**Product**

A home companion robot with a screen face. It talks, shows expressions, makes video calls, turns to whoever speaks and drives slowly about a room or a table top.

**Who needs it and why**

- Municipal home-care services lend it to older people who live alone.
- They buy by tender and pass each robot on to several users, so care workers must be able to keep it running.
- 3,000 a year. Middle price class: cost matters, but so do looks and repair.

**Size and use**

- At most 300 mm across, 470 mm high and 4.5 kg.
- Landscape screen of at least 6 inches.
- With the body still, the face turns at least 50° to each side, 45° up and 5° down.
- At least 0.25 m/s on hard floors and over 3 mm mats.
- Stops by itself at table edges, stairs and obstacles.
- Six hours on a charge at a mean of 12 W.

**Rough handling and safety**

- A hand leans on the middle of the head with 100 N, or pushes it back or sideways with 100 N while the body is held.
- A hand twists the head with 5 N m.
- No opening at the moving neck and head admits a straight 12 mm test rod.
- Dry rooms with hair and lint on the floor.

**Must fit**

- Our 19 V dock: two sprung strips, 124 mm apart, that touch the underside.
- A 19 V adapter with a 5.5 by 2.1 mm barrel plug.
- A care worker changes the battery with one screwdriver and the body closed.

**Maker**

A young electronics firm with its own assembly and test. Its suppliers cover machining, sheet metal, castings, plastics, rubber, extrusions, wire goods, printed prototypes, finishing and circuit boards.

---

**What the brief comes down to**

The hard cases are the pushes on the head. I put the head's middle 336 mm above the floor. A 100 N push there bends everything below it, while a cable has to pass through the same neck. The other hard case is a small robot that must keep its grip on a mat and still stop at a table edge.

**1. Two driven wheels between two casters, on a sprung bracket**

- Wheels on the middle line let the robot turn within its own 272 mm circle.
- A single caster would need the axle about 70 mm further forward. The 70 mm wheels would then reach 105 mm ahead, where the tray, 123.5 mm in radius, is only 65 mm wide to each side. The track would shrink from 180 to about 114 mm.
- So there are two casters. With a rigid axle, a front roller on a 3 mm mat would lift the wheels nearly 2 mm off the floor. One steel bracket therefore carries both gearmotors and swings on pins 68 mm ahead of the axle. The wheels can drop 4.4 mm and rise 3.9 mm.
- Two 12 N springs act 47 mm from the pins. The tyres carry 24 × 47/68 + 4 N of the unit's own weight = 21 N, more than half of the robot's weight.
- At an assumed grip of 0.6 that gives at least 12.6 N of pull. The front roller needs about 9 N × 0.94 = 8 N to climb 3 mm. The motors offer 2 × 0.35 N m / 0.035 m = 20 N, so grip sets the limit.

**2. Stopping before the edge**

- With a full pack at 12.6 V the motors could drive the robot at 0.42 m/s. The swing pins lie 30 mm above the floor, so braking takes load off the tyres, from 21 N to about 16 N. At 0.6 × 16 N / 3.7 kg = 2.6 m/s² the robot would then stop in 34 mm.
- Four infrared sensors look down 43 mm ahead of the front roller and 49 mm ahead of the wheels. At that speed about 9 mm, or 20 ms, would be left for the electronics. This is too thin a guard against a fall from a table, as dust lowers the grip. The base controller therefore holds the robot to 0.30 m/s: 0.30²/(2 × 2.6) = 17 mm leaves 26 mm, or about 85 ms.
- Two range sensors sit behind dark panes at 45° and are turned 40° back toward the front, so both watch the path.

**3. A hollow neck that turns**

- A servo straight under the head would be simplest. But the push acts 129 mm above the pan bearing and gives 12.9 N m, or more than 600 MPa in a 5.9 mm servo spline. It would also block the cable.
- So the servo stands 44 mm to the front and drives a hollow turntable 1 to 1. A 30 × 42 × 7 mm ball bearing carries the neck, and the harness runs up the middle. The bearing's 2.9 kN is a radial rating; whether it bears the 12.9 N m has to be worked out with its maker. A turn of 60° each way needs no slip ring.
- Turning about 0.004 kg m² up to 90°/s in 0.2 s takes 0.03 N m. The servo is rated at 0.6 N m.
- Rough hands set the gear size. I estimate that the gears pass 1.9 N m before the servo yields at its torque limit. That is 86 N at the teeth, or 86/(6.4 × 1 × 0.4) = 34 MPa, below the yield of acetal, about 65 MPa, and of moist nylon, about 45 MPa. Stop lugs 5° past the working range take the rest of a 5 N m twist.

**4. Tilting about the middle of the head**

- A hinge under the chin would hold 6.3 N × 0.09 m × sin 51° = 0.44 N m whenever the face looks up, and would open a gap at the neck.
- With the axis through the head's middle, the head is nearly balanced. Its back is round about that axis, so the gap to the neck stays small.
- A fork outside the head would add width to its 230 mm. One arm inside, rising behind the middle of the neck, stays out of sight.
- An 8 mm steel pin in the arm's eye carries the head in two plain bushes. The tilt servo's spline enters the pin's end and passes only torque.

**5. An arm thin enough for a narrow slot**

- The head shell needs a slot for the arm to sweep. I make it 9 to 11 mm wide, below the 12 mm test rod, so the arm's waist is 8 mm wide and 14 mm deep.
- The waist must also hold the 4 mm harness. It is a channel with a 5 mm floor. A sideways push gives 100 N × 88 mm / 120 mm³ = 73 MPa in bending. It also twists the waist with about 3 N m, or 3000/50 = 60 MPa of shear, together about 130 MPa. The 5 N m twist gives 100 MPa of shear, equal to about 170 MPa in tension. Die-cast zinc yields above 200 MPa, a thin margin that needs a full stress calculation before the die is cut; an arm in ABS or acetal would not survive.
- A curved shutter covers the slot behind the arm, and a tab on the bezel fills its open end. When the face looks up, part of the slot stays open in front of the arm; there its narrow width is the only guard. A dished collar fills the neck opening.

**6. Keeping pushes away from the screen**

- The 7 inch display lies in foam against the bezel. A ribbed PC-ABS carrier behind it leads a push from the shell's four screws to the tilt bushes.
- The carrier touches the display only at its two ends and stands 1.2 mm clear elsewhere. I estimate that it bows about 1 mm under 100 N.

**7. A frame inside, a skin outside**

- Four 12 mm aluminium posts join the base tray to the neck deck, so the skin carries no neck load. Sideways, each post sees 25 N × 93 mm / 170 mm³ = 14 MPa with its ends clamped.
- The egg is narrower at foot and neck than at its waist, so a one-piece shell could not leave its core. It splits into front and rear halves.

**8. Power and cables**

- Nine 18650 cells of 2.9 Ah give 10.8 V × 8.7 Ah = 94 Wh. Cells of 2.2 Ah would give 71 Wh, or 5.9 h at 12 W, short of six hours even when new. The larger cells cost more and charge a third longer. The pack drops out through a hatch with two screws, and its plug follows through a window.
- Two nickel-plated brass contacts, 124 mm apart, meet the dock. The barrel socket and the main switch stand on a frame panel, so the rear shell carries no lead.
- One harness with power, data and audio climbs a post, passes the turntable and lies in the arm. Display and camera cables stay inside the head.
- Two microphones in the face and one in the body locate a voice. Two speakers play down through the floor.

**Making it at 3,000 a year**

- Injection moulding for skin, tray, deck, gears and carrier: the volume bears the moulds, and one moulding replaces many brackets. It asks for draft, even walls and rounded roots. ABS serves for the skin and tray, glass-filled nylon for the deck, and acetal for the turntable and rollers.
- Zinc die casting for the neck arm: the groove and thin cheeks come from the die. Only the eye's bore and the hole for the pin's screw are machined.
- Laser-cut sheet for bracket, panel, retainers and heat spreader: no press tool.
- Turning for pins, posts, wheel bushes and contacts. Silicone moulding for the microphone boots.
- Bought: gearmotors, servos, bearing, plain bushes, battery, display, camera, computer module, sensors, speakers.

**Assembly and service**

1. Fit contacts, drive unit, springs and casters to the tray.
2. Add edge sensors, speakers, base board and rear panel, then the posts.
3. Build bearing, servo, gears and collar into the deck, and screw it to the posts.
4. Build the head round the arm. Plug in the wake key and touch foil before the head shell closes.
5. Pass the harness down the turntable and screw on the arm.
6. Set on the front shell, plug in its three leads from behind, then close the rear shell.
7. Insert the battery, close the hatch, store the neck's zeros and test.

**Check against the brief**

- 300 mm across: met, 272 mm. 470 mm high: met, 426 mm at the worst tilt.
- 4.5 kg: estimated at 3.7 kg, to be weighed.
- 6 inch screen: met, 7 inches.
- Face 50° aside, 45° up, 5° down: met, with 60°, 51° and 10°.
- 0.25 m/s: 0.36 m/s at 10.8 V and 0.30 m/s at 9 V by calculation, held to 0.30 m/s; loaded speed to be tested.
- 3 mm mats, edges, obstacles and turning to a voice: to be tested.
- Six hours: 94/12 = 7.8 h with a new pack, and still 6.3 h at 80% of its capacity, to be tested.
- 100 N on the head: to be tested. The carrier keeps only about 0.2 mm from the display, and the bearing's retainer needs the same test. If the carrier touches, it needs deeper ribs.
- 5 N m twist: to be tested.
- Test rod: met, the slot is at most 11.3 mm wide and the gap under the head less than 7 mm.
- Dock and adapter: sizes met, 124 mm apart and 5.5 by 2.1 mm, contact to be tested.
- Battery change: met, two screws from below.
- Other repairs by care workers: not shown. Eight screws open the skin; which parts they can then change has to be worked out.
- Hair: a lip guards each wheel shaft, to be tested.
- Price: not costed.

The trade-offs I accept, but for one:

- The 5 mm gap under the skirt rules out door sills.
- All edge sensors lie ahead of the axle, so the robot may back only over floor that it has crossed. Someone may set it down with its back to an edge, so an accelerometer on the base board clears that record at every lift or shove, and the record starts empty at switch-on. A turn on the spot also carries one wheel back, its tyre up to 180/2 + 16/2 = 98 mm behind the axle line, so the robot then drives 100 mm forward before it turns. If something bars its way, it stays put and asks to be moved. A very gentle lift may go unnoticed; this has to be tested.
- A lean well off to one side puts the suspension on its stops and loads a gearbox bush. I don't accept this one yet: the load must be compared with the gearmotor maker's limit, and if it is too high, the wheels need bearings of their own.
- Nothing is sealed against spills.

The speed limit, the accelerometer and the forward drive before a turn keep the robot on the table. I won't release it until all three have been tested at a table edge.

design.py (build123d, millimetres) builds the pieces and their assembly, and ends with product, the parts list, where each made piece names the folder of its shop programs. Its other words: bodies: what moves as one, the first standing still; joins: how the copies of a body hold; joints: a tree, each at 0 in the pose drawn; lifted: off the floor for this move; stops: copies that meet at the end of a range; couples: gears, screws, belts and cables; rolls: how it runs on the floor; springs: their two ends; cables: drawn only; order: each copy with the way it comes from, and how far; show: about six seconds of the product at work; along: threaded on before the wire is fixed; in_place: wound, tied or threaded where it sits; yearly: how many are made in a year; spec: the ratings, loads, sizes and flows of such a product; drives: what moves each axis. Part 1 of 3:

FILE: design.py
"""Home companion robot: an egg-shaped body on two driven wheels, with a screen face that pans and tilts."""

import functools
import math

from build123d import *


# ---- Pose and axes
PAN = 40
LOOK_UP = 21
PAN_LIMIT = 60  # each way from straight ahead
PAN_OVERRUN = 5  # from the limit to the stop lugs
LOOK_LOW, LOOK_HIGH = -10, 51  # the face nods from below level to well above it
TILT_Z = 336  # height of the tilt axis, through the middle of the head
AXLE_Z, TRACK = 35, 180

# ---- Moulding and screws
DRAFT, RIB_DRAFT = 1, 0.6
RIB = 1.6  # at the root
COVE, RIB_COVE = 1.2, 0.8  # inside radii where walls meet, and at the roots of ribs
BOSS, PILOT, CLEAR = 6, 2.3, 3.2  # for 2.9 mm thread-forming screws
SMALL_BOSS, SMALL_PILOT, SMALL_CLEAR = 4.6, 1.75, 2.5  # for 2.2 mm thread-forming screws
HARD_PILOT = 2.45  # the same 2.9 mm screws in PC and glass-filled nylon
M3_CLEAR, M4_CLEAR = 3.4, 4.5
INSERT_D, INSERT_L = 4, 4  # M3 heat-set insert
WELL_BORE, WELL_WALL, WELL_FLOOR = 6.8, 1.6, 2  # sunk screw seats
SHEET, BEND_R = 1.5, 2  # retainers, and the inside radius of all bends
PRESS = 0.08  # steel in plastic; a knurl stands about 0.15 a side above this
BOARD, BOARD_CORNER = 1.6, 3
PLAIN_WALL, PLAIN_FLANGE = 1, 1  # of the flanged plastic plain bushes

# ---- Body
BODY_R, WAIST_Z = 136, 85
SHOULDER_ARC, SKIRT_ARC = 188, 460  # radii of the outline above and below the waist
SKIRT_Z, SKIRT_EDGE = 5, 2
NECK_Z, NECK_R = 249, 37.3
WALL = 3
LIP, LIP_PLAY = 2.5, 0.25  # step joint between shells
FLANGE_Z, FLANGE_R, FLANGE_SLOPE = 8, 112, 3  # ledge under the tray
SKIRT_IN = 126.4
SHELL_SCREW_R, SHELL_SCREW_ANGLES = 118, (-66, 0, 66)  # from each shell's middle
TIE_X, TIE_Z, TIE_Y = 46, 228, -28  # the two screws that draw the shells together
SLOT_W, SLOT_H, SLOT_Z, SLOT_CORNER, SLOT_ANGLE = 20, 62, 48, 1.5, 45
PORT_D, PORT_X, PORT_Z = 4.5, 58, 60
PORT_SEAT, PORT_BOSS = -116.5, 7.3  # for the microphone behind it
PANEL_W, PANEL_H, PANEL_Z, PANEL_GAP = 58, 34, 72, 0.5  # window at the back
PANEL_Y, PANEL_T, PANEL_LAP, PANEL_CORNER, PANEL_SEAT, PANEL_FRONT = 125.5, 2, 2, 4, 95.5, 20  # the panel behind it stands on the battery bay
PANEL_SCREWS = [(-24, 48), (24, 48), (2, 26)]
SWITCH_X, SWITCH_D, SWITCH_DEPTH, SWITCH_TABS, SWITCH_TRAVEL, JACK_X, JACK_D = -11, 19, 30, 9.5, 2.5, 16, 8
PANE_SUNK, PANE, INSERT_RIM, INSERT_BACK = 0.3, 2, 3.5, 6.4
SENSOR_W, SENSOR_L, SENSOR_PITCH, SENSOR_SEAT_W, SENSOR_PILOT, SENSOR_PILOT_L = 10, 30, 24, 4.2, 1.85, 5.4
SENSOR_AIM, SENSOR_X, SENSOR_DEPTH = 40, -2.7, 6.5  # turned from the slot toward the front: the two fields of 60 degrees meet 150 ahead of the shell

# ---- Base tray, all of it
FLOOR_Z, FLOOR, TRAY_R, RIM = 10.5, 3.5, 123.5, 3
FLOOR_TOP = FLOOR_Z + FLOOR
GATE_LAND_W, GATE_LAND_X, GATE_LAND_Z = 7, TRAY_R + 0.5, FLOOR_Z + 1  # a flat on the rim, where the gate is cut off
RIB_TOP, BEAM, BEAM_TOP = 19.5, 2.6, 31
WHEEL_SLOT_W, WHEEL_SLOT_L, WHEEL_WELL_TOP, WHEEL_GAP = 21, 73, 22.5, 2
BAY_Y, BAY_W, BAY_L, BAY_TOP = 37, 93, 35.5, 84.5  # inside, at the ceiling
PACK_PLUG_X, PACK_SOCKET_H, PACK_PLUG_H, PACK_PLUG_PITCH, BAY_WINDOW_W, BAY_WINDOW_L = -38, 7, 12, 3.5, 11, 18
PACK_W, PACK_L, PACK_H = 92, 34.2, 70  # nine 18650 cells, upright in two rows
PACK_Z = (FLOOR_Z + BAY_TOP - PACK_H) / 2
PAD_W, PAD_L, PAD_T = 62, 26, 3
TAB_W, TAB_L, TAB_T = 14, 32, 0.2
HATCH_T, HATCH_SEAT, HATCH_EAR, HATCH_SCREW_X, HATCH_SCREW_Y = 3, 2.2, 14, 30, 25.5
POST_X, POST_Y, POST_D, POST_THREAD = 61, 45, 12, 10
BASE_BOARD_W, BASE_BOARD_L, BASE_BOARD_Y, BASE_BOARD_Z, BASE_BOARD_EDGE = 100, 84, -58, 62, 5
STANDOFF_D, STANDOFF_BORE, STANDOFF_SOLID = 6, 3, 9
FRONT_CLIFF, SIDE_CLIFF = (24, -104), (90, -49)  # 43 ahead of the front roller, and 49 ahead of each wheel
CLIFF_W, CLIFF_L, CLIFF_CORNER, CLIFF_PITCH, CLIFF_Z, CLIFF_WINDOW = 28, 17, 2, 21, 15.5, (12, 8)  # the sensor's face is 8.5 above the floor
SPEAKER_X, SPEAKER_Y, SPEAKER_D, SPEAKER_RIM = 54, 80, 40, 2.5
BOX_BORE, BOX_H, BOX_WALL, BOX_EAR, BOX_TURN, BOX_LEAD_D = 36, 32, 2, 27.5, -33, 3
GRILLE_D, GRILLE_PITCH = 4.5, 6.5
DOCK_X, DOCK_Y, DOCK_D, DOCK_H, DOCK_EDGE = 62, -82, 14, FLOOR_Z - SKIRT_Z, 1.5  # charging contacts, level with the skirt
DOCK_SEAT_D, DOCK_THREAD, DOCK_DRILL = 5, 6.6, 7.5
TAG_RING, TAG_T, TAG_BEND, TAG_TAIL, TAG_W, TAG_EYE = 5.5, 0.3, 4.5, 7.5, 3, 1.4  # solder tag M3

# ---- Wheel drives
TYRE_W, HUB_D, HUB_WALL, HUB_BOSS, TREAD_GROOVES = 16, 62, 2.4, 16.5, 24
MOTOR_X, MOTOR_D, MOTOR_HOLES = 73.5, 25, 17  # face of the 25 mm gearmotor
MOTOR_PILOT_D, MOTOR_PILOT_L = 7, 2.5
SHAFT_D, SHAFT_FLAT, SHAFT_L = 4, 3.5, 12
BUSH_D, BUSH_NOSE_D, BUSH_BORE, BUSH_LIP_D = 12, 10, SHAFT_D + 0.02, MOTOR_PILOT_D + 0.6
BUSH_START, BUSH_LIP, BUSH_NOSE, SET_SCREW_AT, BUSH_SEAT, BUSH_END = 2.3, 3.3, 4.8, 6.9, 9.5, 17.5  # from the motor's face

# ---- Wheel suspension: one bracket carries both motors and swings between the two rigid casters
BRACKET_T, BRACKET_Z, BRACKET_FRONT, BRACKET_BACK, BRACKET_CLEAR = 2, 18.5, -31, 2, 11
ARM_Z = BRACKET_Z + BRACKET_T + BEND_R  # where the arms leave their bends
SWING_Y, SWING_Z = -68, 30
SWING_D, SWING_BORE, SWING_FLANGE_D, SWING_BUSH_L, SWING_HEAD_D, SWING_HEAD, SWING_GROOVE = 5, 5.05, 11, 5, 7, 1.5, 4
LUG_X, LUG_PITCH, LUG_T, LUG_W = 75, 10, 4, 14
SPRING_X, SPRING_Y, SPRING_Z, SPRING_SLOT = 61, -21, BRACKET_Z + BRACKET_T, (8.6, 7)
SPRING_D, SPRING_WIRE, SPRING_L, SPRING_FREE, SPRING_COILS = 12, 1, 20, 33, 7
CAP_D, CAP_FLANGE_D, CAP_T, CAP_GAP, CAP_SOCKET = 9.2, 14, 2, 3, 1
SWING_DOWN = math.degrees(math.atan2(BRACKET_Z - FLOOR_TOP, BRACKET_BACK - SWING_Y))  # the bracket meets the tray
SWING_UP = math.degrees(math.atan2(CAP_GAP, SPRING_Y + CAP_D / 2 - SWING_Y))  # it meets the spring caps
WHEEL_DROP = -SWING_Y * math.radians(SWING_DOWN)

# ---- Casters
FRONT_CASTER_Y, REAR_CASTER_Y, CASTER_TRAIL, CASTER_WELL = -70, 84, 9, 48
CASTER_JOIN_W, CASTER_JOIN_L = 34, 16  # the rear well runs square into the battery bay's wall
ROLLER_D, ROLLER_W, ROLLER_AXLE, AXLE_L, AXLE_END = 22, 14, 3, 21, -9.6  # the axle is pressed home in a blind hole
FORK_D, FORK_Z, FORK_TOP, FORK_WALL, FORK_CHEEK, FORK_HUB, FORK_HUB_TOP = 46, 7, 25.5, 2, 3.2, 12, 31
STEM_D, STEM_HEAD_D, STEM_HEAD, STEM_CLIP_Z, STEM_FLANGE_D, STEM_BUSH_L = 6, 9, 1.2, 56, 12, 6
STEM_SEAT_D, STEM_SEAT = 6.5, 7  # knurled
THRUST = 1.6  # PTFE washer M6
CASTER_CEILING, CASTER_TOP = FORK_HUB_TOP + THRUST + PLAIN_FLANGE, STEM_CLIP_Z - 0.3 - PLAIN_FLANGE

# ---- Neck
DECK_Z, DECK_R, DECK_T, DECK_SKIRT = 203.5, 86, 3, 10
PAN_BORE, PAN_OD, PAN_WIDTH = 30, 42, 7  # bearing 6806
PAN_INNER_LAND, PAN_OUTER_LAND = 32.6, 39.6
RETAINER_SCREW_R, RETAINER_D = 26.5, 62
SPINDLE_SCREW_R, CABLE_BORE, GROMMET_D = 12, 16, 14  # the harness's plug, 11.7 across with its cable beside it, passes lengthwise before the slit grommet goes in
TABLE_Z, TABLE_R, TABLE_T = 224.5, 34, 2.5
MODULE, TEETH, BACKLASH, GEAR_W, GEAR_BORE = 1, 44, 0.25, 7, 37
GEAR_CENTRES = MODULE * TEETH
PINION_W, PINION_TOP, PINION_WEB, PINION_HUB, SERVO_SUNK = 6.5, 4.5, 2, 10.5, 2
STOP_R, STOP_END, STOP_T, STOP_BUTTRESS = 33, 39, 3, 20
MAST_H, MAST_DEPTH, MAST_WALL, MAST_SCREW_X, MAST_ROWS = 16, 10.5, 2, 7, (4.5, 13)
MAST_NOTCH_W, MAST_NOTCH_Z = 6, 6.5  # for the harness
GUSSET_T, GUSSET_KNEE, GUSSET_END, GUSSET_SLOPE = 2.4, 8, -12, 35
COLLAR_R, COLLAR_WALL, COLLAR_LOW, COLLAR_DISH, COLLAR_RIM = 36.5, 2, 16.5, 19.3, 24  # heights above the turntable
COLLAR_SCREW_X, COLLAR_SEAT, COLLAR_WINDOW_Y = 27, 8, 4

# ---- Standard servo, 40 x 20 with holes on 49.5 x 10
SERVO_L, SERVO_W, SERVO_EARS, SERVO_EAR_T, SERVO_UP, SERVO_DOWN = 40.4, 20, 54.5, 2.5, 10, 26.7
SERVO_MID, SERVO_PITCH, SERVO_ACROSS = -10.1, 49.5, 10
SERVO_COLLAR, SPLINE_TOP, SPLINE_D, SPLINE_TEETH, SPLINE_DEPTH, SPLINE_GRIP = 11.6, 15.4, 5.9, 25, 0.3, 3.3
SERVO_HOLES = [(SERVO_MID + a * SERVO_PITCH / 2, b * SERVO_ACROSS / 2) for a in (-1, 1) for b in (-1, 1)]

# ---- Neck arm and tilt joint, from the tilt axis
ARM_FRONT, ARM_BACK, ARM_FOOT, ARM_KNEE, ARM_SLANT = 16, 30, TABLE_Z - TILT_Z, (19, -36), 40  # the knee lets the carrier's rib by as the head nods
ARM_FLOOR, ARM_DRAFT, ARM_CORNER, ARM_FILLET = 2, 1.5, 3, 0.8
ARM_X, ARM_WAIST, ARM_LEVELS = 14.5, 4, (-92.5, -88, -77, -66.5)  # half widths, and where the sides turn in and out again
CHANNEL_FOOT, CHANNEL_WAIST, CHANNEL_TOP, CHANNEL_LEVELS = 12, 2.1, 11, (-94.5, -90, -76, -66.5)
WAIST_FLOOR, WAIST_LEVELS = 5, (-70, -73, -91, -94)  # the floor is thicker where a push from the side twists the waist
EYE_R, EYE_BOSS_D, EYE_L, EYE_CORE, EYE_BORE, SINK_D = 7, 12, 36, 7, 8.03, 6.72  # countersink for ISO 10642 M3
RELIEF, RELIEF_D, RELIEF_END = (7.6, -3.8), 2.8, 1  # cores out the thick place behind the eye
SHUTTER_SCREW_X, SHUTTER_SCREW_Z, SHUTTER_RIB_Z = 5.5, -67, -54
SHUTTER_R, SHUTTER_T, SHUTTER_W, SHUTTER_SWEEP = 83.3, 2.5, 22, 88
EDGE = 0.4  # chamfer on the pin
PIN_D, PIN_L, PIN_SOCKET_L, PIN_PILOT, PIN_PILOT_L = 8, 47, 3.7, 5.35, 5.5  # the pilot hole runs on past the broached socket
TILT_FLANGE_D, TILT_BUSH_L, PIVOT_WALL = 15, 5.5, 4
BEARING_X = EYE_L / 2 + 0.1 + PLAIN_FLANGE  # inner face of each bush's wall
TILT_SERVO_X = PIN_L / 2 - SPLINE_GRIP + SPLINE_TOP  # underside of the servo's ears

# ---- Head: x across, y up the face, z out of the face, from the tilt axis
HEAD_A, HEAD_R, FACE_Z, FACE_EDGE, SEAM_Z = 115, 88, 21, 4, 16.5
HEAD_WALL = 3
WINDOW_W, WINDOW_H = 152, 94
CAMERA_Y, CAMERA_HOLE, FACE_PORT_X, FACE_PORT_D = 66, 5, 24, 2.5
LENS_COVER_D, LENS_COVER_T, LENS_WALL, CAMERA_W, CAMERA_H = 8, 1, 1.5, 8.5, 5
CAMERA_Z = FACE_Z - LENS_WALL - LENS_COVER_T
DISPLAY_W, DISPLAY_H, DISPLAY_T, GASKET_T, GASKET_FITTED = 161, 107, 4.5, 1, 0.7
BEZEL_IN = FACE_Z - HEAD_WALL
DISPLAY_SUNK, LAND_H, LAND_W = 1.2, 1.2, 3  # the carrier touches the display only at its two ends
DISPLAY_Z = BEZEL_IN + DISPLAY_SUNK - GASKET_FITTED - DISPLAY_T  # its back
CARRIER_Z = DISPLAY_Z - LAND_H  # its front
CARRIER_T, CARRIER_A, CARRIER_B, CARRIER_W, CARRIER_H = 2, 109, 82, 192, 96
CARRIER_BACK = CARRIER_Z - CARRIER_T
CARRIER_RIB, CARRIER_LOW, CARRIER_DEEP = 2.3, 1.8, -9  # the ribs end at these levels under the board and beside it
BEZEL_SCREW_X, BEZEL_SCREW_Y = 88, 33.5
HEAD_SCREW_X, HEAD_SCREW_Y, WELL_START = 88, 42, -55
THROAT_W, THROAT_Y, THROAT_LEAN = 9, -23.5, 3.5  # slot for the neck arm, too narrow for a finger
CHIN_Z, CHIN_PLAY = 1.5, 0.2  # the bezel closes the slot back to here
VENT_W, VENT_L, VENT_PITCH, VENT_X, VENT_COUNT = 2.4, 22, 6, 33, 5
KEY_X, KEY_Y, KEY_D, KEY_FLAT = -99, 17, 12, 0.6
KEY_DEPTH, KEY_TABS, KEY_TRAVEL = 18, 5, 1.5
KEY_SHUT = 5.4  # two flats in its hole, between which the halves of the mould meet
HEAD_BOARD_W, HEAD_BOARD_L, HEAD_BOARD_X, HEAD_BOARD_Z = 56, 100, -52.5, 0.5
HEAD_BOARD_PITCH = (48, 50)
COMPUTER_W, COMPUTER_T, HEAT_PAD_T, SPACER_L, SPACER_SPIGOT = 40.5, 2.8, 2.5, 5, 4
SPREADER_W, SPREADER_L, SPREADER_T = 56, 57, 2
ANTENNA_Y = -68
BOOT_D, BOOT_NOSE, BOOT_FLOOR, MIC_D, MIC_H = 8, 3, 1, 6, 2.7

# ---- Sockets on the boards, from each board's middle
BASE_SOCKETS = {
    "right speaker": (-36, 37), "right motor": (-23.5, 37), "battery": (-7.5, 35.5), "switch": (8.5, 35.5), "left motor": (23.5, 37), "left speaker": (36, 37),
    "right side cliff": (-45, 26), "right front cliff": (-45, 15), "right range": (-45, 4),
    "left side cliff": (45, 26), "left front cliff": (45, 15), "left range": (45, 4), "mic": (45, -7), "dock": (45, -17), "charge": (45, -26.5),
    "head": (-22, -36.5), "pan servo": (2, -37),
}
HEAD_SOCKETS = {"harness": (-15, 46), "tilt servo": (3, 45.5), "mic 1": (22.5, 45.5), "mic 2": (14, 45.5), "touch": (22.5, 35), "key": (-23, -35),
                "display": (-6, -45), "camera": (16, -45), "antenna": (24.6, -15)}
CLIFF_SOCKET, CLIFF_EYE, CLIFF_PEG_D, CLIFF_PEG_PITCH = (0, 5.2), -1.5, 2.5, 3.8  # the sensor, and the holes for its two pegs
PLUG_H = 5  # where a lead leaves its plug


def sin(angle):
    return math.sin(math.radians(angle))


def cos(angle):
    return math.cos(math.radians(angle))


def tan(angle):
    return math.tan(math.radians(angle))


def four(x, y):
    return [(a * x, b * y) for a in (-1, 1) for b in (-1, 1)]


def ring_of(radius, angles):
    return [(radius * cos(a), radius * sin(a)) for a in angles]


def body_radius(z, inset=0):
    arc = SHOULDER_ARC if z > WAIST_Z else SKIRT_ARC
    return BODY_R - arc + math.sqrt((arc - inset) ** 2 - (z - WAIST_Z) ** 2)


def on_body(angle, z, inset=0):
    """A plane that touches the body, this far round from its front; its z points out and its y up."""
    lean = math.degrees(math.asin((z - WAIST_Z) / (SHOULDER_ARC if z > WAIST_Z else SKIRT_ARC)))
    return Plane(Rot(0, 0, angle) * Pos(0, -body_radius(z), z) * Rot(90 - lean, 0, 0) * Pos(0, 0, -inset))


def on_head(x, y):
    """A plane that touches the back of the head; its z points out and its y away from the face."""
    z = -HEAD_R * math.sqrt(1 - (x / HEAD_A) ** 2 - (y / HEAD_R) ** 2)
    out = Vector(x / HEAD_A**2, y / HEAD_R**2, z / HEAD_R**2)
    return Plane((x, y, z), out.cross(Vector(0, 0, 1)), out)


SHELL_SCREWS = {side: [(SHELL_SCREW_R * sin(a), side * SHELL_SCREW_R * cos(a)) for a in SHELL_SCREW_ANGLES] for side in (-1, 1)}
POSTS = four(POST_X, POST_Y)
BASE_BOARD_HOLES = four(BASE_BOARD_W / 2 - BASE_BOARD_EDGE, BASE_BOARD_L / 2 - BASE_BOARD_EDGE)
STANDOFFS = [(x, y + BASE_BOARD_Y) for x, y in BASE_BOARD_HOLES]
CLIFFS = [(side * x, y) for side in (-1, 1) for x, y in (FRONT_CLIFF, SIDE_CLIFF)]
CLIFF_HOLES = [(side * CLIFF_PITCH / 2, 0) for side in (-1, 1)]
CLIFF_SCREWS = [(x + u, y + CLIFF_EYE) for x, y in CLIFFS for u, _ in CLIFF_HOLES]
SPEAKERS = [(side * SPEAKER_X, SPEAKER_Y) for side in (-1, 1)]
BOX_SCREWS = [(side * (SPEAKER_X + x), SPEAKER_Y + y) for side in (-1, 1) for x, y in ring_of(BOX_EAR, (BOX_TURN, BOX_TURN + 180))]
HATCH_SCREWS = [(side * HATCH_SCREW_X, BAY_Y + side * HATCH_SCREW_Y) for side in (-1, 1)]
DOCKS = [(side * DOCK_X, DOCK_Y) for side in (1, -1)]
SPRINGS = [(side * SPRING_X, SPRING_Y) for side in (1, -1)]
CASTER_SPOTS = [(0, FRONT_CASTER_Y), (0, REAR_CASTER_Y)]
CASTER_JOIN = [(0, REAR_CASTER_Y - (CASTER_WELL - CASTER_JOIN_L) / 2)]
WHEEL_WELLS = [(side * TRACK / 2, 0) for side in (-1, 1)]
BAY_FLARE = 2 * (BAY_TOP - FLOOR_Z) * tan(DRAFT)
RETAINER_SCREWS = ring_of(RETAINER_SCREW_R, (90, 210, 330))
SPINDLE_SCREWS = ring_of(SPINDLE_SCREW_R, (60, 120, 240, 300))
COLLAR_SCREWS = [(side * COLLAR_SCREW_X, 0) for side in (-1, 1)]
MAST_SCREWS = [(side * MAST_SCREW_X, z) for side in (-1, 1) for z in MAST_ROWS]
SHUTTER_SCREWS = [(side * SHUTTER_SCREW_X, SHUTTER_SCREW_Z) for side in (-1, 1)]
SPLINE_CORNERS = [ring_of(SPLINE_D / 2 - k % 2 * SPLINE_DEPTH, [180 * k / SPLINE_TEETH])[0] for k in range(2 * SPLINE_TEETH)]
BEZEL_SCREWS = four(BEZEL_SCREW_X, BEZEL_SCREW_Y)
HEAD_SCREWS = four(HEAD_SCREW_X, HEAD_SCREW_Y)
HEAD_BOARD_HOLES = four(HEAD_BOARD_PITCH[0] / 2, HEAD_BOARD_PITCH[1] / 2)
FACE_PORTS = [(side * FACE_PORT_X, CAMERA_Y) for side in (-1, 1)]
VENTS = [(side * VENT_X, k * VENT_PITCH) for side in (-1, 1) for k in range(VENT_COUNT)]
SEAM_B = HEAD_R + SEAM_Z * tan(DRAFT)
SEAM_A = SEAM_B * HEAD_A / HEAD_R
REARWARD = Plane((0, 0, 0), (-1, 0, 0), (0, 1, 0))  # z to the back, y up
KEY_SEAT = on_head(KEY_X, KEY_Y).offset(-KEY_FLAT)
SLOT_PLANES = [on_body(side * SLOT_ANGLE, SLOT_Z) for side in (-1, 1)]
PORT = [(-PORT_X, PORT_Z)]  # from behind
SENSOR_SEAT = Plane(Pos(SENSOR_X, 0, -SENSOR_DEPTH) * Rot(0, SENSOR_AIM, 0))  # on the slot insert
SENSOR_HOLES = [(0, side * SENSOR_PITCH / 2) for side in (-1, 1)]
LUG_PLANES = [Plane((side * (LUG_X + (LUG_PITCH + LUG_T) / 2), SWING_Y, SWING_Z), z_dir=(side, 0, 0)) for side in (1, -1)]


# ---- Features that many pieces share. Each runs from z0 on a plane to its free end at z1, and has its sizes there.
def boss(spots, z0, z1, d, draft=DRAFT, mode=Mode.ADD, on=Plane.XY):
    root = d / 2 + abs(z1 - z0) * tan(draft)
    with Locations(on.offset((z0 + z1) / 2)), Locations(*spots):
        if draft:
            Cone(*((root, d / 2) if z1 > z0 else (d / 2, root)), abs(z1 - z0), mode=mode)
        else:
            Cylinder(d / 2, abs(z1 - z0), mode=mode)


def hole(spots, z0, z1, d, draft=0, on=Plane.XY):
    boss(spots, z0, z1, d, draft, Mode.SUBTRACT, on)


def pilot(spots, z0, z1, d=PILOT, on=Plane.XY):
    """A cored hole for a thread-forming screw, which measures d at its mouth."""
    hole(spots, z0, z1, d - 2 * abs(z1 - z0) * tan(RIB_DRAFT), RIB_DRAFT, on)


def block(spots, z0, z1, w, h, r=0, draft=DRAFT, mode=Mode.ADD, on=Plane.XY, turn=0):
    flare = abs(z1 - z0) * tan(draft)
    with BuildSketch(on.offset(z0)) as root:
        with Locations(*spots):
            if r:
                RectangleRounded(w + 2 * flare, h + 2 * flare, r + flare, rotation=turn)
            else:
                Rectangle(w + 2 * flare, h + 2 * flare, rotation=turn)
    extrude(root.sketch, amount=z1 - z0, dir=on.z_dir, taper=draft, mode=mode)


def pocket(spots, z0, z1, w, h, r=0, draft=DRAFT, on=Plane.XY, turn=0):
    block(spots, z0, z1, w, h, r, draft, Mode.SUBTRACT, on, turn)


def rib(a, b, z0, z1, root=RIB, on=Plane.XY):
    run = Vector(b) - Vector(a)
    middle = Vector(a) + run / 2
    block([(middle.X, middle.Y)], z0, z1, run.length, root - 2 * abs(z1 - z0) * tan(RIB_DRAFT), draft=RIB_DRAFT, on=on, turn=math.degrees(math.atan2(run.Y, run.X)))


def level(part, z):
    """The edges of a part that lie at this height."""
    return part.edges().filter_by(lambda edge: all(abs((edge @ u).Z - z) < 0.001 for u in (0, 0.5, 1)))


def feet(part, z):
    """The feet of all that stands on the widest face at this height."""
    floor = part.faces().filter_by(Plane.XY).filter_by_position(Axis.Z, z - 0.001, z + 0.001).sort_by(SortBy.AREA)[-1]
    return [edge for wire in floor.inner_wires() for edge in wire.edges()]


def corners_at(sketch, *points):
    return [sketch.vertices().sort_by_distance(point)[0] for point in points]


def turned(points, mode=Mode.ADD, coves=(), radius=COVE):
    """Revolves an outline of (radius, z) about z; coves are those of its corners that are rounded."""
    with BuildSketch(Plane.XZ) as section:
        Polygon(*points, align=None)
        if coves:
            fillet(corners_at(section, *coves), radius)
    revolve(section.sketch, Axis.Z, mode=mode)


def gear_outline(turn=0):
    """Involute teeth of 20 degrees; one tooth points along the given angle."""
    pitch = MODULE * TEETH / 2
    base, tip, root = pitch * cos(20), pitch + MODULE, pitch - 1.25 * MODULE

    def involute(radius):
        angle = math.acos(base / radius)
        return math.degrees(math.tan(angle) - angle)

    half = 90 / TEETH - math.degrees(BACKLASH / 4 / pitch) + involute(pitch)
    with BuildSketch() as outline:
        with BuildLine():
            for k in range(TEETH):
                middle = turn + 360 * k / TEETH
                rise, fall = ([ring_of(r, [middle + side * (half - involute(r))])[0] for r in (root, pitch, tip)] for side in (-1, 1))
                ThreePointArc(*rise)
                Line(rise[2], fall[2])
                ThreePointArc(*fall[::-1])
                Line(fall[0], ring_of(root, [middle + 360 / TEETH - half + involute(root)])[0])
        make_face()
    return outline.sketch


def spline_outline():
    """The 25-tooth serration of a standard servo."""
    with BuildSketch() as outline:
        Polygon(*SPLINE_CORNERS, align=None)
    return outline.sketch


# ---- Skins
def body_section(inset, low, high):
    """Half of the egg's section, from the axis out."""
    with BuildSketch(Plane.XZ) as section:
        with BuildLine():
            foot, waist, neck = (body_radius(low, inset), low), (BODY_R - inset, WAIST_Z), (body_radius(high, inset), high)
            TangentArc(waist, foot, tangent=(0, -1))
            TangentArc(waist, neck, tangent=(0, 1))
            Polyline(neck, (0, high), (0, low), foot)
        make_face()
    return section.sketch


@functools.cache
def egg(inset, low=0, high=NECK_Z + 2):
    """The body as one solid, this far inside its outer face."""
    with BuildPart() as solid:
        revolve(body_section(inset, low, high).rotate(Axis.Z, 10), Axis.Z)
    return solid.part


@functools.cache
def bowl(inset):
    """The head as one solid, this far inside its outer face: round about the tilt axis, and drafted toward the face."""
    radius = HEAD_R - inset
    with BuildPart() as solid:
        with BuildSketch(Plane.XZ):
            with BuildLine():
                CenterArc((0, 0), radius, -90, 90)
                Polyline((radius, 0), (radius + FACE_Z * tan(DRAFT), FACE_Z), (0, FACE_Z), (0, -radius))
            make_face()
        revolve(axis=Axis.Z)
        scale(by=((HEAD_A - inset) / radius, 1, 1), about=(0, 0, 0))
    return solid.part


def half_body(side):
    """The wall and the foot ledge of the front (-1) or rear (1) shell."""
    ledge_out = FLOOR_Z + (BODY_R - FLANGE_R) * tan(FLANGE_SLOPE)
    with BuildSketch() as section:
        add(Plane.XZ.to_local_coords(body_section(0, SKIRT_Z, NECK_Z)))
        fillet(section.vertices().group_by(Axis.Y)[0].sort_by(Axis.X)[-1], SKIRT_EDGE)
        with BuildSketch(mode=Mode.SUBTRACT):
            add(Plane.XZ.to_local_coords(body_section(WALL, 0, NECK_Z + 2)))
            Polygon((0, 0), (BODY_R, 0), (BODY_R, ledge_out), (FLANGE_R, FLOOR_Z), (0, FLOOR_Z), align=None, mode=Mode.SUBTRACT)
        Polygon((0, 0), (SKIRT_IN + 0.1, 0), (SKIRT_IN, FLANGE_Z), (FLANGE_R, FLANGE_Z), (FLANGE_R, WAIST_Z), (NECK_R, WAIST_Z), (NECK_R, TILT_Z), (0, TILT_Z), align=None, mode=Mode.SUBTRACT)
        fillet(corners_at(section, (SKIRT_IN, FLANGE_Z), (SKIRT_IN, ledge_out)), RIB_COVE)
    with BuildPart() as half:
        revolve((Plane.XZ * section.sketch).rotate(Axis.Z, 90 - 90 * side), Axis.Z, 180)
        hole(SHELL_SCREWS[side], SKIRT_Z, FLOOR_TOP, CLEAR)
    return half.part


def seam_strips(outer, inner, margin):
    """The two strips of the step joint, on the plane between the shells."""
    low, high = FLOOR_TOP + margin, NECK_Z - 5 - margin
    strip = body_section(outer, low, high).faces()[0].cut(body_section(inner, low, high).faces()[0])
    return [strip, strip.rotate(Axis.Z, 180)]


# ---- Body shells
def make_front_shell():
    ties = [(side * TIE_X, TIE_Z) for side in (-1, 1)]
    with BuildPart() as bosses:
        boss(ties, -BODY_R / 2, TIE_Y, BOSS, RIB_DRAFT, on=REARWARD)
        boss(PORT, -BODY_R, PORT_SEAT, PORT_BOSS, on=REARWARD)
        add(egg(WALL / 2), mode=Mode.INTERSECT)
    with BuildPart() as shell:
        add(half_body(-1))
        for strip in seam_strips(WALL / 2 + LIP_PLAY / 2, WALL, 1):
            extrude(strip, amount=LIP, dir=(0, 1, 0))
        add(bosses.part)
        pilot(ties, TIE_Y, TIE_Y - 18, on=REARWARD)
        for plane in SLOT_PLANES:
            pocket([(0, 0)], 2, -2 * WALL, SLOT_W, SLOT_H, SLOT_CORNER, on=plane)
        hole(PORT, -BODY_R, PORT_SEAT, PORT_D, RIB_DRAFT, on=REARWARD)
    return shell.part


def make_rear_shell():
    ties = [(side * TIE_X, TIE_Z) for side in (-1, 1)]
    with BuildPart() as inner_features:
        boss(ties, BODY_R / 2, TIE_Y, WELL_BORE + 2 * WELL_WALL, RIB_DRAFT, on=REARWARD)
        block([(0, PANEL_Z)], BODY_R, PANEL_Y + PANEL_GAP, PANEL_W + 2 * WALL, PANEL_H + 2 * WALL, 6 + WALL, 3, on=REARWARD)
        add(egg(WALL / 2), mode=Mode.INTERSECT)
    with BuildPart() as shell:
        add(half_body(1))
        for strip in seam_strips(WALL / 2 - LIP_PLAY / 2, WALL + 1, 0.5):
            extrude(strip, amount=LIP + LIP_PLAY, dir=(0, 1, 0), mode=Mode.SUBTRACT)
        add(inner_features.part)
        hole(ties, BODY_R / 2, TIE_Y + WELL_FLOOR, WELL_BORE, RIB_DRAFT, on=REARWARD)
        hole(ties, TIE_Y + WELL_FLOOR, TIE_Y, CLEAR, on=REARWARD)
        pocket([(0, PANEL_Z)], BODY_R + 1, PANEL_Y + PANEL_GAP, PANEL_W, PANEL_H, 6, 3, on=REARWARD)
    return shell.part


PANEL_LOW, PANEL_HOLES = PANEL_Z - PANEL_H / 2 - PANEL_LAP, ((SWITCH_X, SWITCH_D + 0.2), (JACK_X, JACK_D + 0.2))


def make_rear_panel():
    """Holds the switch and the charge socket on the frame, so that the rear shell carries no lead."""
    inner, top = PANEL_Y - PANEL_T, PANEL_SEAT + PANEL_T
    with BuildPart() as panel:
        with BuildSketch(Plane.YZ) as section:
            Polygon((PANEL_FRONT, PANEL_SEAT), (inner, PANEL_SEAT), (inner, PANEL_LOW), (PANEL_Y, PANEL_LOW), (PANEL_Y, top), (PANEL_FRONT, top), align=None)
            fillet(section.vertices().sort_by_distance((PANEL_Y, top))[0], BEND_R + PANEL_T)
            fillet(section.vertices().sort_by_distance((inner, PANEL_SEAT))[0], BEND_R)
        extrude(amount=PANEL_W / 2 + PANEL_LAP, both=True)
        fillet(panel.edges().filter_by(Axis.Z).group_by(Axis.Y)[0] + panel.edges().filter_by(Axis.Y).group_by(Axis.Z)[0], PANEL_CORNER)
        hole(PANEL_SCREWS, PANEL_SEAT, top, CLEAR)
        for x, d in PANEL_HOLES:
            hole([(-x, PANEL_Z)], PANEL_Y, inner, d, on=REARWARD)
    return panel.part


def make_slot_insert(drilled=True):
    """A pane that passes infrared, with a rim behind the shell and two slanted seats for the range sensor."""
    outside, pane_back, shell_back = (SLOT_PLANES[0].location.inverse() * egg(inset) for inset in (PANE_SUNK, PANE_SUNK + PANE, WALL))
    with BuildPart() as rim:
        block([(0, 0)], -INSERT_BACK, 0, SLOT_W + 2 * INSERT_RIM, SLOT_H + 2 * INSERT_RIM, SLOT_CORNER + INSERT_RIM)
        add(shell_back, mode=Mode.INTERSECT)
    with BuildPart() as hollow:
        block([(0, 0)], -INSERT_BACK, 0, SLOT_W - 2 * PANE - 0.4, SLOT_H - 2 * PANE - 0.4, 1)
        add(pane_back, mode=Mode.INTERSECT)
    with BuildPart() as seats:
        block([(SENSOR_X, y) for _, y in SENSOR_HOLES], -PANE, -SENSOR_DEPTH - 2.5, SENSOR_W + 1, SENSOR_SEAT_W)
        split(bisect_by=SENSOR_SEAT)
    with BuildPart() as insert:
        block([(0, 0)], -INSERT_BACK, 0, SLOT_W - 0.3, SLOT_H - 0.3, SLOT_CORNER)
        add(outside, mode=Mode.INTERSECT)
        add(rim.part)
        add(hollow.part, mode=Mode.SUBTRACT)
        add(seats.part)
        if drilled:
            hole(SENSOR_HOLES, 0, SENSOR_PILOT_L, SENSOR_PILOT, on=SENSOR_SEAT)
    return insert.part


def make_microphone_boot():
    """Its nose is squeezed into a port, and its cup round the capsule."""
    with BuildPart() as boot:
        back = -BOOT_FLOOR - MIC_H
        turned([(FACE_PORT_D / 2, BOOT_NOSE), (PORT_D / 2 - 0.25, BOOT_NOSE), (PORT_D / 2 + 0.2, BOOT_NOSE - 0.8), (PORT_D / 2 + 0.2, 0), (BOOT_D / 2, 0), (BOOT_D / 2, back),
                (MIC_D / 2 - 0.15, back), (MIC_D / 2 - 0.15, -BOOT_FLOOR), (PORT_D / 2, -BOOT_FLOOR), (FACE_PORT_D / 2 + 0.15, 0)])
    return boot.part


# ---- Base
def make_base_tray(drilled=True):
    shell_screws = SHELL_SCREWS[-1] + SHELL_SCREWS[1]
    well_in, well_out, inside = TRACK / 2 - WHEEL_SLOT_W / 2 - 1, TRACK / 2 + WHEEL_SLOT_W / 2 + 1, TRAY_R - RIM / 2
    bay_front, standoff_x = BAY_Y - BAY_L / 2 - 2, STANDOFFS[-1][0]
    seat_d, seat_l = STEM_D + 2 * PLAIN_WALL - PRESS, STEM_BUSH_L - PLAIN_FLANGE + 0.5
    with BuildPart() as aprons:  # the floor follows the dropped tyres, so that no finger is drawn in
        block(WHEEL_WELLS, FLOOR_Z, FLOOR_TOP, WHEEL_SLOT_W + 2, WHEEL_SLOT_L + 2, draft=0)
        hole([(0, AXLE_Z - WHEEL_DROP)], -TRAY_R, TRAY_R, 2 * (AXLE_Z + WHEEL_GAP), on=Plane.YZ)
    with BuildPart() as tray:
        flare = (RIB_TOP - FLOOR_TOP) * tan(DRAFT)
        turned([(0, FLOOR_Z), (FLANGE_R, FLOOR_Z), (TRAY_R, FLOOR_Z + (TRAY_R - FLANGE_R) * tan(FLANGE_SLOPE)), (TRAY_R - 1.4 * flare, RIB_TOP),
                (TRAY_R - RIM + flare, RIB_TOP), (TRAY_R - RIM, FLOOR_TOP), (0, FLOOR_TOP)], coves=[(TRAY_R - RIM, FLOOR_TOP)])
        # battery bay, caster wells with a tower each, beams from both to the posts, wheel wells, speaker seats and lugs for the motor bracket
        block([(0, BAY_Y)], FLOOR_TOP, BAY_TOP + RIM, BAY_W + 2 * RIM, BAY_L + 2 * RIM, 4 + RIM)
        fillet(level(tray, BAY_TOP + RIM), COVE + RIM / 2)
        boss(CASTER_SPOTS, FLOOR_TOP, CASTER_CEILING + RIM, CASTER_WELL + 2 * RIM)
        block(CASTER_JOIN, FLOOR_TOP, CASTER_CEILING + RIM, CASTER_JOIN_W + 2 * RIM, CASTER_JOIN_L + 2 * RIM)
        boss(CASTER_SPOTS, CASTER_CEILING + RIM, CASTER_TOP, STEM_FLANGE_D + 0.6)
        fillet(level(tray, CASTER_CEILING + RIM).filter_by(lambda edge: edge.is_closed and edge.radius < STEM_FLANGE_D), COVE)
        for side in (-1, 1):
            rib((side * CASTER_WELL / 4, FRONT_CASTER_Y + CASTER_WELL / 3), (side * POST_X, -POST_Y), FLOOR_TOP, BEAM_TOP, BEAM)
            rib((side * BAY_W / 2, POST_Y), (side * POST_X, POST_Y), FLOOR_TOP, BEAM_TOP, BEAM)
        beam_ends = tray.edges().filter_by(lambda edge: abs(edge.bounding_box().size.Z - BEAM_TOP + FLOOR_TOP) < 0.01)
        fillet(beam_ends.filter_by_position(Axis.X, BEAM - POST_X, POST_X - BEAM), COVE + 0.6)
        block(WHEEL_WELLS, FLOOR_TOP, WHEEL_WELL_TOP, WHEEL_SLOT_W + 4, WHEEL_SLOT_L + 4, 6)
        boss(SPEAKERS, FLOOR_TOP, RIB_TOP, SPEAKER_D)
        for x in (side * LUG_X + k * LUG_PITCH / 2 for side in (-1, 1) for k in (-1, 1)):
            rib((x, SWING_Y - LUG_W / 2), (x, SWING_Y + LUG_W / 2), FLOOR_TOP, SWING_Z + LUG_W / 2, LUG_T)
        fillet(feet(tray, FLOOR_TOP), COVE)
        block([(GATE_LAND_X - 1, 0)], GATE_LAND_Z, FLOOR_TOP, 2, GATE_LAND_W, draft=0)
        # ribs, which leave the floor under the motor bracket free
        rib((0, REAR_CASTER_Y), (0, inside), FLOOR_TOP, RIB_TOP)
        for side in (-1, 1):
            rib((side * standoff_x, -math.sqrt(inside**2 - standoff_x**2)), (side * standoff_x, BRACKET_FRONT - 4), FLOOR_TOP, RIB_TOP)
            rib((side * CASTER_WELL / 3, SWING_Y), (side * math.sqrt(inside**2 - SWING_Y**2), SWING_Y), FLOOR_TOP, RIB_TOP)
            rib((side * BAY_W / 2, bay_front + 4), (side * well_in, bay_front + 4), FLOOR_TOP, RIB_TOP)
            rib((side * well_out, 0), (side * inside, 0), FLOOR_TOP, RIB_TOP)
        # slots for the wheels, bores in the lugs, and bosses for the springs
        pocket(WHEEL_WELLS, WHEEL_WELL_TOP, FLOOR_Z, WHEEL_SLOT_W - 0.5, WHEEL_SLOT_L - 0.5, 3.75)
        add(aprons.part)
        if drilled:
            for plane in LUG_PLANES:
                hole([(0, 0)], 0, -LUG_PITCH - LUG_T, SWING_BORE, on=plane)
        boss(SPRINGS, FLOOR_TOP, SPRING_Z + CAP_GAP + CAP_SOCKET, BOSS, RIB_DRAFT)
        pilot(SPRINGS, SPRING_Z + CAP_GAP + CAP_SOCKET, FLOOR_TOP)
        boss(shell_screws + BOX_SCREWS, FLOOR_TOP, RIB_TOP, BOSS)
        pilot(BOX_SCREWS, RIB_TOP, FLOOR_Z)
        pilot(shell_screws, FLOOR_Z, RIB_TOP)
        # the battery bay is open below; the plug follows the pack out through the window
        pocket([(0, BAY_Y)], FLOOR_Z, BAY_TOP, BAY_W, BAY_L, 4)
        fillet(level(tray, BAY_TOP), COVE)
        pocket([(PACK_PLUG_X, BAY_Y)], BAY_TOP, BAY_TOP + RIM, BAY_WINDOW_W, BAY_WINDOW_L, 3, 0)
        boss(HATCH_SCREWS, FLOOR_TOP, RIB_TOP - 3, 2 * INSERT_D)
        hole(HATCH_SCREWS, FLOOR_Z, RIB_TOP, INSERT_D)
        boss(PANEL_SCREWS, BAY_TOP + RIM, PANEL_SEAT, BOSS)
        pilot(PANEL_SCREWS, PANEL_SEAT, BAY_TOP + RIM - 0.3)
        # the caster wells are open below, and each tower takes a bush at both ends
        pocket(CASTER_JOIN, FLOOR_Z, CASTER_CEILING, CASTER_JOIN_W, CASTER_JOIN_L + 0.6, 2)
        hole(CASTER_SPOTS, FLOOR_Z, CASTER_CEILING, CASTER_WELL, DRAFT)
        fillet(level(tray, CASTER_CEILING), COVE)
        hole(CASTER_SPOTS, CASTER_CEILING, CASTER_TOP, STEM_D + 1, RIB_DRAFT)
        hole(CASTER_SPOTS, CASTER_CEILING, CASTER_CEILING + seat_l, seat_d)
        hole(CASTER_SPOTS, CASTER_TOP, CASTER_TOP - seat_l, seat_d)
        # sockets for the posts, and hollow standoffs for the board
        boss(POSTS, FLOOR_TOP, RIB_TOP, POST_D + 4)
        hole(POSTS, BEAM_TOP, FLOOR_TOP, POST_D + 0.2, 2)
        hole(POSTS, FLOOR_Z, FLOOR_TOP, M4_CLEAR)
        boss(STANDOFFS, FLOOR_TOP, BASE_BOARD_Z, STANDOFF_D + 0.4)
        hole(STANDOFFS, FLOOR_Z, BASE_BOARD_Z - STANDOFF_SOLID, STANDOFF_BORE, DRAFT)
        pilot(STANDOFFS, BASE_BOARD_Z, BASE_BOARD_Z - STANDOFF_SOLID)
        # cliff sensor windows
        boss(CLIFF_SCREWS, FLOOR_TOP, CLIFF_Z, SMALL_BOSS)
        pilot(CLIFF_SCREWS, CLIFF_Z, FLOOR_Z, SMALL_PILOT)
        pocket(CLIFFS, FLOOR_TOP, FLOOR_Z, *CLIFF_WINDOW, 1.5, 0)
        # seats for the dock's contacts, and the speakers' grilles
        hole(DOCKS, FLOOR_Z, FLOOR_TOP, DOCK_SEAT_D - PRESS)
        hole(SPEAKERS, RIB_TOP, FLOOR_TOP, BOX_BORE, DRAFT)
        fillet(level(tray, FLOOR_TOP).filter_by(lambda edge: edge.is_closed and edge.length > 3 * BOX_BORE), COVE)
        grille = [(0, 0)] + ring_of(GRILLE_PITCH, range(0, 360, 60)) + ring_of(2 * GRILLE_PITCH, range(0, 360, 30))
        hole([(x + u, y + v) for x, y in SPEAKERS for u, v in grille], FLOOR_Z, FLOOR_TOP, GRILLE_D)
    return tray.part


def make_battery_hatch():
    mouth_w, mouth_l = BAY_W + BAY_FLARE, BAY_L + BAY_FLARE
    ears = [(x, y - BAY_Y) for x, y in HATCH_SCREWS]
    with BuildPart() as hatch:
        with BuildSketch():
            RectangleRounded(mouth_w + 6, mouth_l + 6, 7)
            with Locations(*[(x, y / 2) for x, y in ears]):
                SlotCenterToCenter(HATCH_SCREW_Y, HATCH_EAR, rotation=90)
        extrude(amount=-HATCH_T)
        block([(0, 0)], 0, 1.8, mouth_w - 0.6, mouth_l - 0.6, 5)
        pocket([(0, 0)], 1.8, 0, mouth_w - 3.4, mouth_l - 3.4, 3.6)
        hole(ears, 0, -HATCH_T, M3_CLEAR)
        hole(ears, -HATCH_T, -HATCH_SEAT, WELL_BORE)
    return hatch.part


def make_battery_pad():
    with BuildPart() as pad:
        with BuildSketch():
            RectangleRounded(PAD_W, PAD_L, 3)
        extrude(amount=PAD_T)
    return pad.part


def make_dock_contact():
    """Built from the tray's underside. Its face rides up on a sprung strip of the charging dock, and its knurled seat is tapped M3 for a solder tag."""
    radius, seat, tapped, drilled = DOCK_D / 2, DOCK_SEAT_D / 2, FLOOR - DOCK_THREAD, FLOOR - DOCK_DRILL
    with BuildPart() as contact:
        turned([(0, -DOCK_H), (radius - DOCK_EDGE, -DOCK_H), (radius, DOCK_EDGE - DOCK_H), (radius, 0), (seat, 0), (seat, FLOOR), (0, FLOOR)])
        turned([(0, FLOOR), (1.5, FLOOR), (1.5, tapped), (1.25, tapped), (1.25, drilled), (0, drilled - 1.25 / tan(59))], Mode.SUBTRACT)
    return contact.part


def arm_outline():
    """One arm of the motor bracket as (y, z), from its bend up, with the holes for the motor."""
    with BuildSketch() as arm:
        with Locations((SWING_Y, SWING_Z)):
            Circle(SWING_Z - ARM_Z)
            Rectangle(BRACKET_BACK - SWING_Y, 2 * (SWING_Z - ARM_Z), align=(Align.MIN, Align.CENTER))
        with Locations((0, AXLE_Z)):
            Circle(MOTOR_D / 2 - 0.2)
            Circle(MOTOR_PILOT_D / 2 + 0.1, mode=Mode.SUBTRACT)
            with Locations((-MOTOR_HOLES / 2, 0), (MOTOR_HOLES / 2, 0)):
                Circle(M3_CLEAR / 2, mode=Mode.SUBTRACT)
        fillet(arm.vertices().sort_by_distance((-MOTOR_D / 2, 2 * SWING_Z - ARM_Z))[0], 5)
    return arm.sketch


def web_outline(half):
    """The motor bracket's web, this far to each side, with room for two standoffs and the springs' bosses."""
    with BuildSketch() as web:
        with Locations((0, BRACKET_FRONT)):
            Rectangle(2 * half, BRACKET_BACK - BRACKET_FRONT, align=(Align.CENTER, Align.MIN))
        with Locations(*STANDOFFS[1::2]):
            Circle(BRACKET_CLEAR / 2, mode=Mode.SUBTRACT)
        with Locations(*SPRINGS):
            SlotOverall(*SPRING_SLOT, rotation=90, mode=Mode.SUBTRACT)
    return web.sketch


SWING_SEAT_D = SWING_D + 2 * PLAIN_WALL - 0.05


def make_motor_bracket():
    """A shallow channel under both motors, whose flanges run forward as two arms."""
    outer, radius = MOTOR_X + BRACKET_T, BEND_R + BRACKET_T
    with BuildPart() as bracket:
        with BuildSketch(Plane.XZ.offset(-BRACKET_BACK)):
            with Locations((0, ARM_Z + 5)):
                RectangleRounded(2 * outer, 2 * (5 + radius), radius)
                RectangleRounded(2 * MOTOR_X, 2 * (5 + BEND_R), BEND_R, mode=Mode.SUBTRACT)
        extrude(amount=BRACKET_BACK - BRACKET_FRONT)
        extrude(Pos(0, 0, BRACKET_Z) * web_outline(outer), amount=radius, mode=Mode.INTERSECT)
        for x in (MOTOR_X, -outer):
            extrude(Plane.YZ.offset(x) * arm_outline(), amount=BRACKET_T, dir=(1, 0, 0))
        hole([(SWING_Y, SWING_Z)], -outer, outer, SWING_SEAT_D, on=Plane.YZ)
    return bracket.part


def make_spring_cap():
    """Built from its lower end, which sits on a boss of the tray and stops the motor bracket."""
    flange = SPRING_L - CAP_GAP
    with BuildPart() as cap:
        boss([(0, 0)], flange, 0, CAP_D, RIB_DRAFT)
        boss([(0, 0)], flange, flange + CAP_T, CAP_FLANGE_D)
        hole([(0, 0)], 0, CAP_SOCKET, BOSS + 0.2, 10)
        hole([(0, 0)], flange + CAP_T, CAP_SOCKET + CAP_T, BOSS, RIB_DRAFT)
        hole([(0, 0)], CAP_SOCKET, CAP_SOCKET + CAP_T, CLEAR)
    return cap.part


def hub_rim():
    """The rim's outer face, with the bead that keys the tyre."""
    radius, edge = HUB_D / 2, TYRE_W / 2
    return [(radius - 0.2, -edge), (radius, -1.2), (radius + 1, -0.8), (radius + 1, 0.8), (radius, 1.2), (radius - 0.2, edge)]


def make_wheel_hub():
    """Built about the middle of the tread; z points out along the axle."""
    mouth, floor = (MOTOR_X - TRACK / 2 + z for z in (BUSH_SEAT, BUSH_END))
    inner, edge, web = HUB_D / 2 - HUB_WALL, TYRE_W / 2, HUB_WALL / 2
    with BuildPart() as hub:
        turned([(0, -web), (inner, -web), (inner + 0.2, -edge), *hub_rim(), (inner + 0.2, edge), (inner, web), (0, web)], coves=[(inner, -web), (inner, web)])
        boss([(0, 0)], -web, mouth, HUB_BOSS)
        boss([(0, 0)], web, floor + 2, HUB_BOSS)
        fillet([level(hub, z).sort_by(SortBy.LENGTH)[0] for z in (-web, web)], COVE)
        for a, b in zip(ring_of(HUB_BOSS / 2 - 1, range(0, 360, 60)), ring_of(inner + 1, range(0, 360, 60))):
            rib(a, b, -web, 2 - edge)
        hole([(0, 0)], mouth, floor, BUSH_D - 0.1, 0.5)  # the knurl is 12.3 across
        hole([(0, 0)], mouth, mouth + 0.8, BUSH_D, 30)
        hole([(0, 0)], floor, floor + 2, SHAFT_D + 1.5)
    return hub.part

def make_wheel_bush():
    """Built from the motor's face. Its set screw bears on the shaft's flat, and its knurl drives the hub."""
    radius = BUSH_D / 2
    with BuildPart() as bush:
        turned([(0, BUSH_START), (BUSH_NOSE_D / 2, BUSH_START), (BUSH_NOSE_D / 2, BUSH_NOSE), (radius, BUSH_NOSE), (radius, BUSH_END), (0, BUSH_END)])
        hole([(0, 0)], BUSH_START, BUSH_END, BUSH_BORE)  # 4 mm motor shaft
        hole([(0, 0)], BUSH_START, BUSH_LIP, BUSH_LIP_D)  # lip that keeps hair out
        hole([(0, SET_SCREW_AT)], 0, BUSH_D, 3, on=REARWARD)  # M3
    return bush.part


def make_tyre():
    edge = TYRE_W / 2
    with BuildPart() as tyre:
        with BuildSketch(Plane.XZ):
            with BuildLine():
                Polyline((AXLE_Z - 1.2, -edge), *hub_rim(), (AXLE_Z - 1.2, edge))
                ThreePointArc((AXLE_Z - 1.2, edge), (AXLE_Z, 0), (AXLE_Z - 1.2, -edge))
            make_face()
        revolve(axis=Axis.Z)
        for side in (-1, 1):
            hole(ring_of(AXLE_Z - 0.3, [360 * (k + 0.25 * side) / TREAD_GROOVES for k in range(TREAD_GROOVES)]), side * edge, side * 1.5, 2.2, 3)
    return tyre.part


def make_caster_fork():
    """Built about the swivel axis, from the floor; the roller trails toward +y."""
    ceiling, inner = FORK_TOP - FORK_WALL, FORK_D / 2 - FORK_WALL
    with BuildPart() as fork:
        boss([(0, 0)], FORK_Z, FORK_TOP, FORK_D - 0.6)
        fillet(fork.edges().group_by(Axis.Z)[-1], 2)
        hole([(0, 0)], FORK_Z, ceiling, 2 * inner - 0.6, DRAFT)
        for side in (-1, 1):
            x = side * (ROLLER_W / 2 + 0.3 + FORK_CHEEK / 2)
            reach = math.sqrt(inner**2 - x**2) + 0.7
            rib((x, -reach), (x, reach), ceiling, FORK_Z, FORK_CHEEK)
        boss([(0, 0)], FORK_TOP, FORK_HUB_TOP, FORK_HUB)
        hole([(0, 0)], ceiling, FORK_HUB_TOP, STEM_SEAT_D - PRESS)
        hole([(CASTER_TRAIL, ROLLER_D / 2)], FORK_D / 2, AXLE_END, ROLLER_AXLE - PRESS, on=Plane.YZ)
        hole([(CASTER_TRAIL, ROLLER_D / 2)], FORK_D / 2, AXLE_END + AXLE_L, ROLLER_AXLE + 1, on=Plane.YZ)
    return fork.part


def make_caster_roller():
    radius, edge, bore = ROLLER_D / 2, ROLLER_W / 2, ROLLER_AXLE / 2 + 0.12
    with BuildPart() as roller:
        with BuildSketch(Plane.XZ) as section:
            with BuildLine():
                ThreePointArc((radius - 1, -edge + 0.5), (radius, 0), (radius - 1, edge - 0.5))
                side = [(radius - 2.6, edge - 0.5), (radius - 2.8, 1), (bore + 1.8, 1), (bore + 1.6, edge), (bore, edge)]
                Polyline((radius - 1, edge - 0.5), *side, *[(r, -z) for r, z in side[::-1]], (radius - 1, -edge + 0.5))
            make_face()
            fillet(section.vertices().filter_by_position(Axis.Y, -2, 2), COVE)
        revolve(axis=Axis.Z)
    return roller.part


def make_roller_axle():
    """The chamfered end at z = 0 goes in first; the other end is knurled."""
    radius = ROLLER_AXLE / 2
    with BuildPart() as pin:
        turned([(0, 0), (radius - 0.4, 0), (radius, 0.4), (radius, AXLE_L), (0, AXLE_L)])
    return pin.part


def headed_pin(d, head_d, head, grip, groove_d, seat_d=0, seat=0):
    """The head lies below z = 0, with a knurled seat above it if one is given. The groove for an E-clip begins at grip."""
    radius, end = d / 2 - 0.01, grip + 2.75
    with BuildPart() as pin:
        turned([(0, -head), (head_d / 2, -head), (head_d / 2, 0), (radius, 0), (radius, grip), (groove_d / 2, grip), (groove_d / 2, grip + 0.75),
                (radius, grip + 0.75), (radius, end - 0.5), (radius - 0.5, end), (0, end)])
        if seat:
            boss([(0, 0)], 0, seat, seat_d, 0)
    return pin.part


STEM = (STEM_D, STEM_HEAD_D, STEM_HEAD, STEM_CLIP_Z - FORK_TOP + FORK_WALL, 5, STEM_SEAT_D, STEM_SEAT)
SWING_PIN = (SWING_D, SWING_HEAD_D, SWING_HEAD, LUG_PITCH + LUG_T, SWING_GROOVE)


def make_caster_stem():
    return headed_pin(*STEM)


def make_swing_pin():
    return headed_pin(*SWING_PIN)


def tube(outer, inner, length):
    with BuildPart() as ring:
        with BuildSketch():
            Circle(outer / 2)
            Circle(inner / 2, mode=Mode.SUBTRACT)
        extrude(amount=length)
    return ring.part


def make_wheel_spring():
    return tube(SPRING_D, SPRING_D - 2 * SPRING_WIRE, SPRING_L)


def make_speaker_box():
    ears = ring_of(BOX_EAR, (0, 180))
    with BuildPart() as box:
        with BuildSketch():
            Circle(SPEAKER_D / 2 + 0.2 + BOX_WALL)
            SlotCenterToCenter(2 * BOX_EAR, 8)
        extrude(amount=BOX_WALL)
        boss([(0, 0)], BOX_WALL, SPEAKER_RIM + BOX_WALL, SPEAKER_D + 2 * BOX_WALL)
        boss([(0, 0)], SPEAKER_RIM + BOX_WALL, BOX_H, BOX_BORE + 2 * BOX_WALL)
        fillet(box.edges().group_by(Axis.Z)[-1], 3)
        hole([(0, 0)], 0, SPEAKER_RIM, SPEAKER_D + 0.3)
        hole([(0, 0)], SPEAKER_RIM, BOX_H - BOX_WALL, BOX_BORE, DRAFT)
        fillet([level(box, z).sort_by(SortBy.LENGTH)[0] for z in (BOX_H - BOX_WALL, SPEAKER_RIM + BOX_WALL)], COVE)
        hole(ears, 0, BOX_WALL, CLEAR)
        hole([(0, -BOX_BORE / 3)], BOX_H - BOX_WALL, BOX_H, BOX_LEAD_D)  # shut round the lead by the speaker's glue
    return box.part


POST_L = DECK_Z - DECK_T - FLOOR_TOP


def make_frame_post():
    with BuildPart() as post:
        Cylinder(POST_D / 2, POST_L, align=(Align.CENTER, Align.CENTER, Align.MIN))
        chamfer(post.edges().filter_by(GeomType.CIRCLE), 0.5)
        for end, way in ((0, 1), (POST_L, -1)):  # M4, drilled 3.3
            turned([(r, end + way * z) for r, z in ((0, 0), (2, 0), (2, POST_THREAD), (1.65, POST_THREAD), (1.65, POST_THREAD + 3), (0, POST_THREAD + 4))], Mode.SUBTRACT)
    return post.part


def plate(w, h, corner, thickness, holes, d):
    with BuildPart() as flat:
        with BuildSketch():
            RectangleRounded(w, h, corner)
            with Locations(*holes):
                Circle(d / 2, mode=Mode.SUBTRACT)
        extrude(amount=thickness)
    return flat.part


def make_base_board():
    return plate(BASE_BOARD_W, BASE_BOARD_L, BOARD_CORNER, BOARD, BASE_BOARD_HOLES, CLEAR)


def make_cliff_board():
    with BuildPart() as board:
        add(plate(CLIFF_W, CLIFF_L, CLIFF_CORNER, BOARD, CLIFF_HOLES, SMALL_CLEAR))
        hole([(0, CLIFF_EYE + side * CLIFF_PEG_PITCH / 2) for side in (-1, 1)], 0, BOARD, CLIFF_PEG_D)
    return board.part


# ---- Neck
STOP_ANGLE = PAN_LIMIT + PAN_OVERRUN + math.degrees(STOP_T / STOP_R)
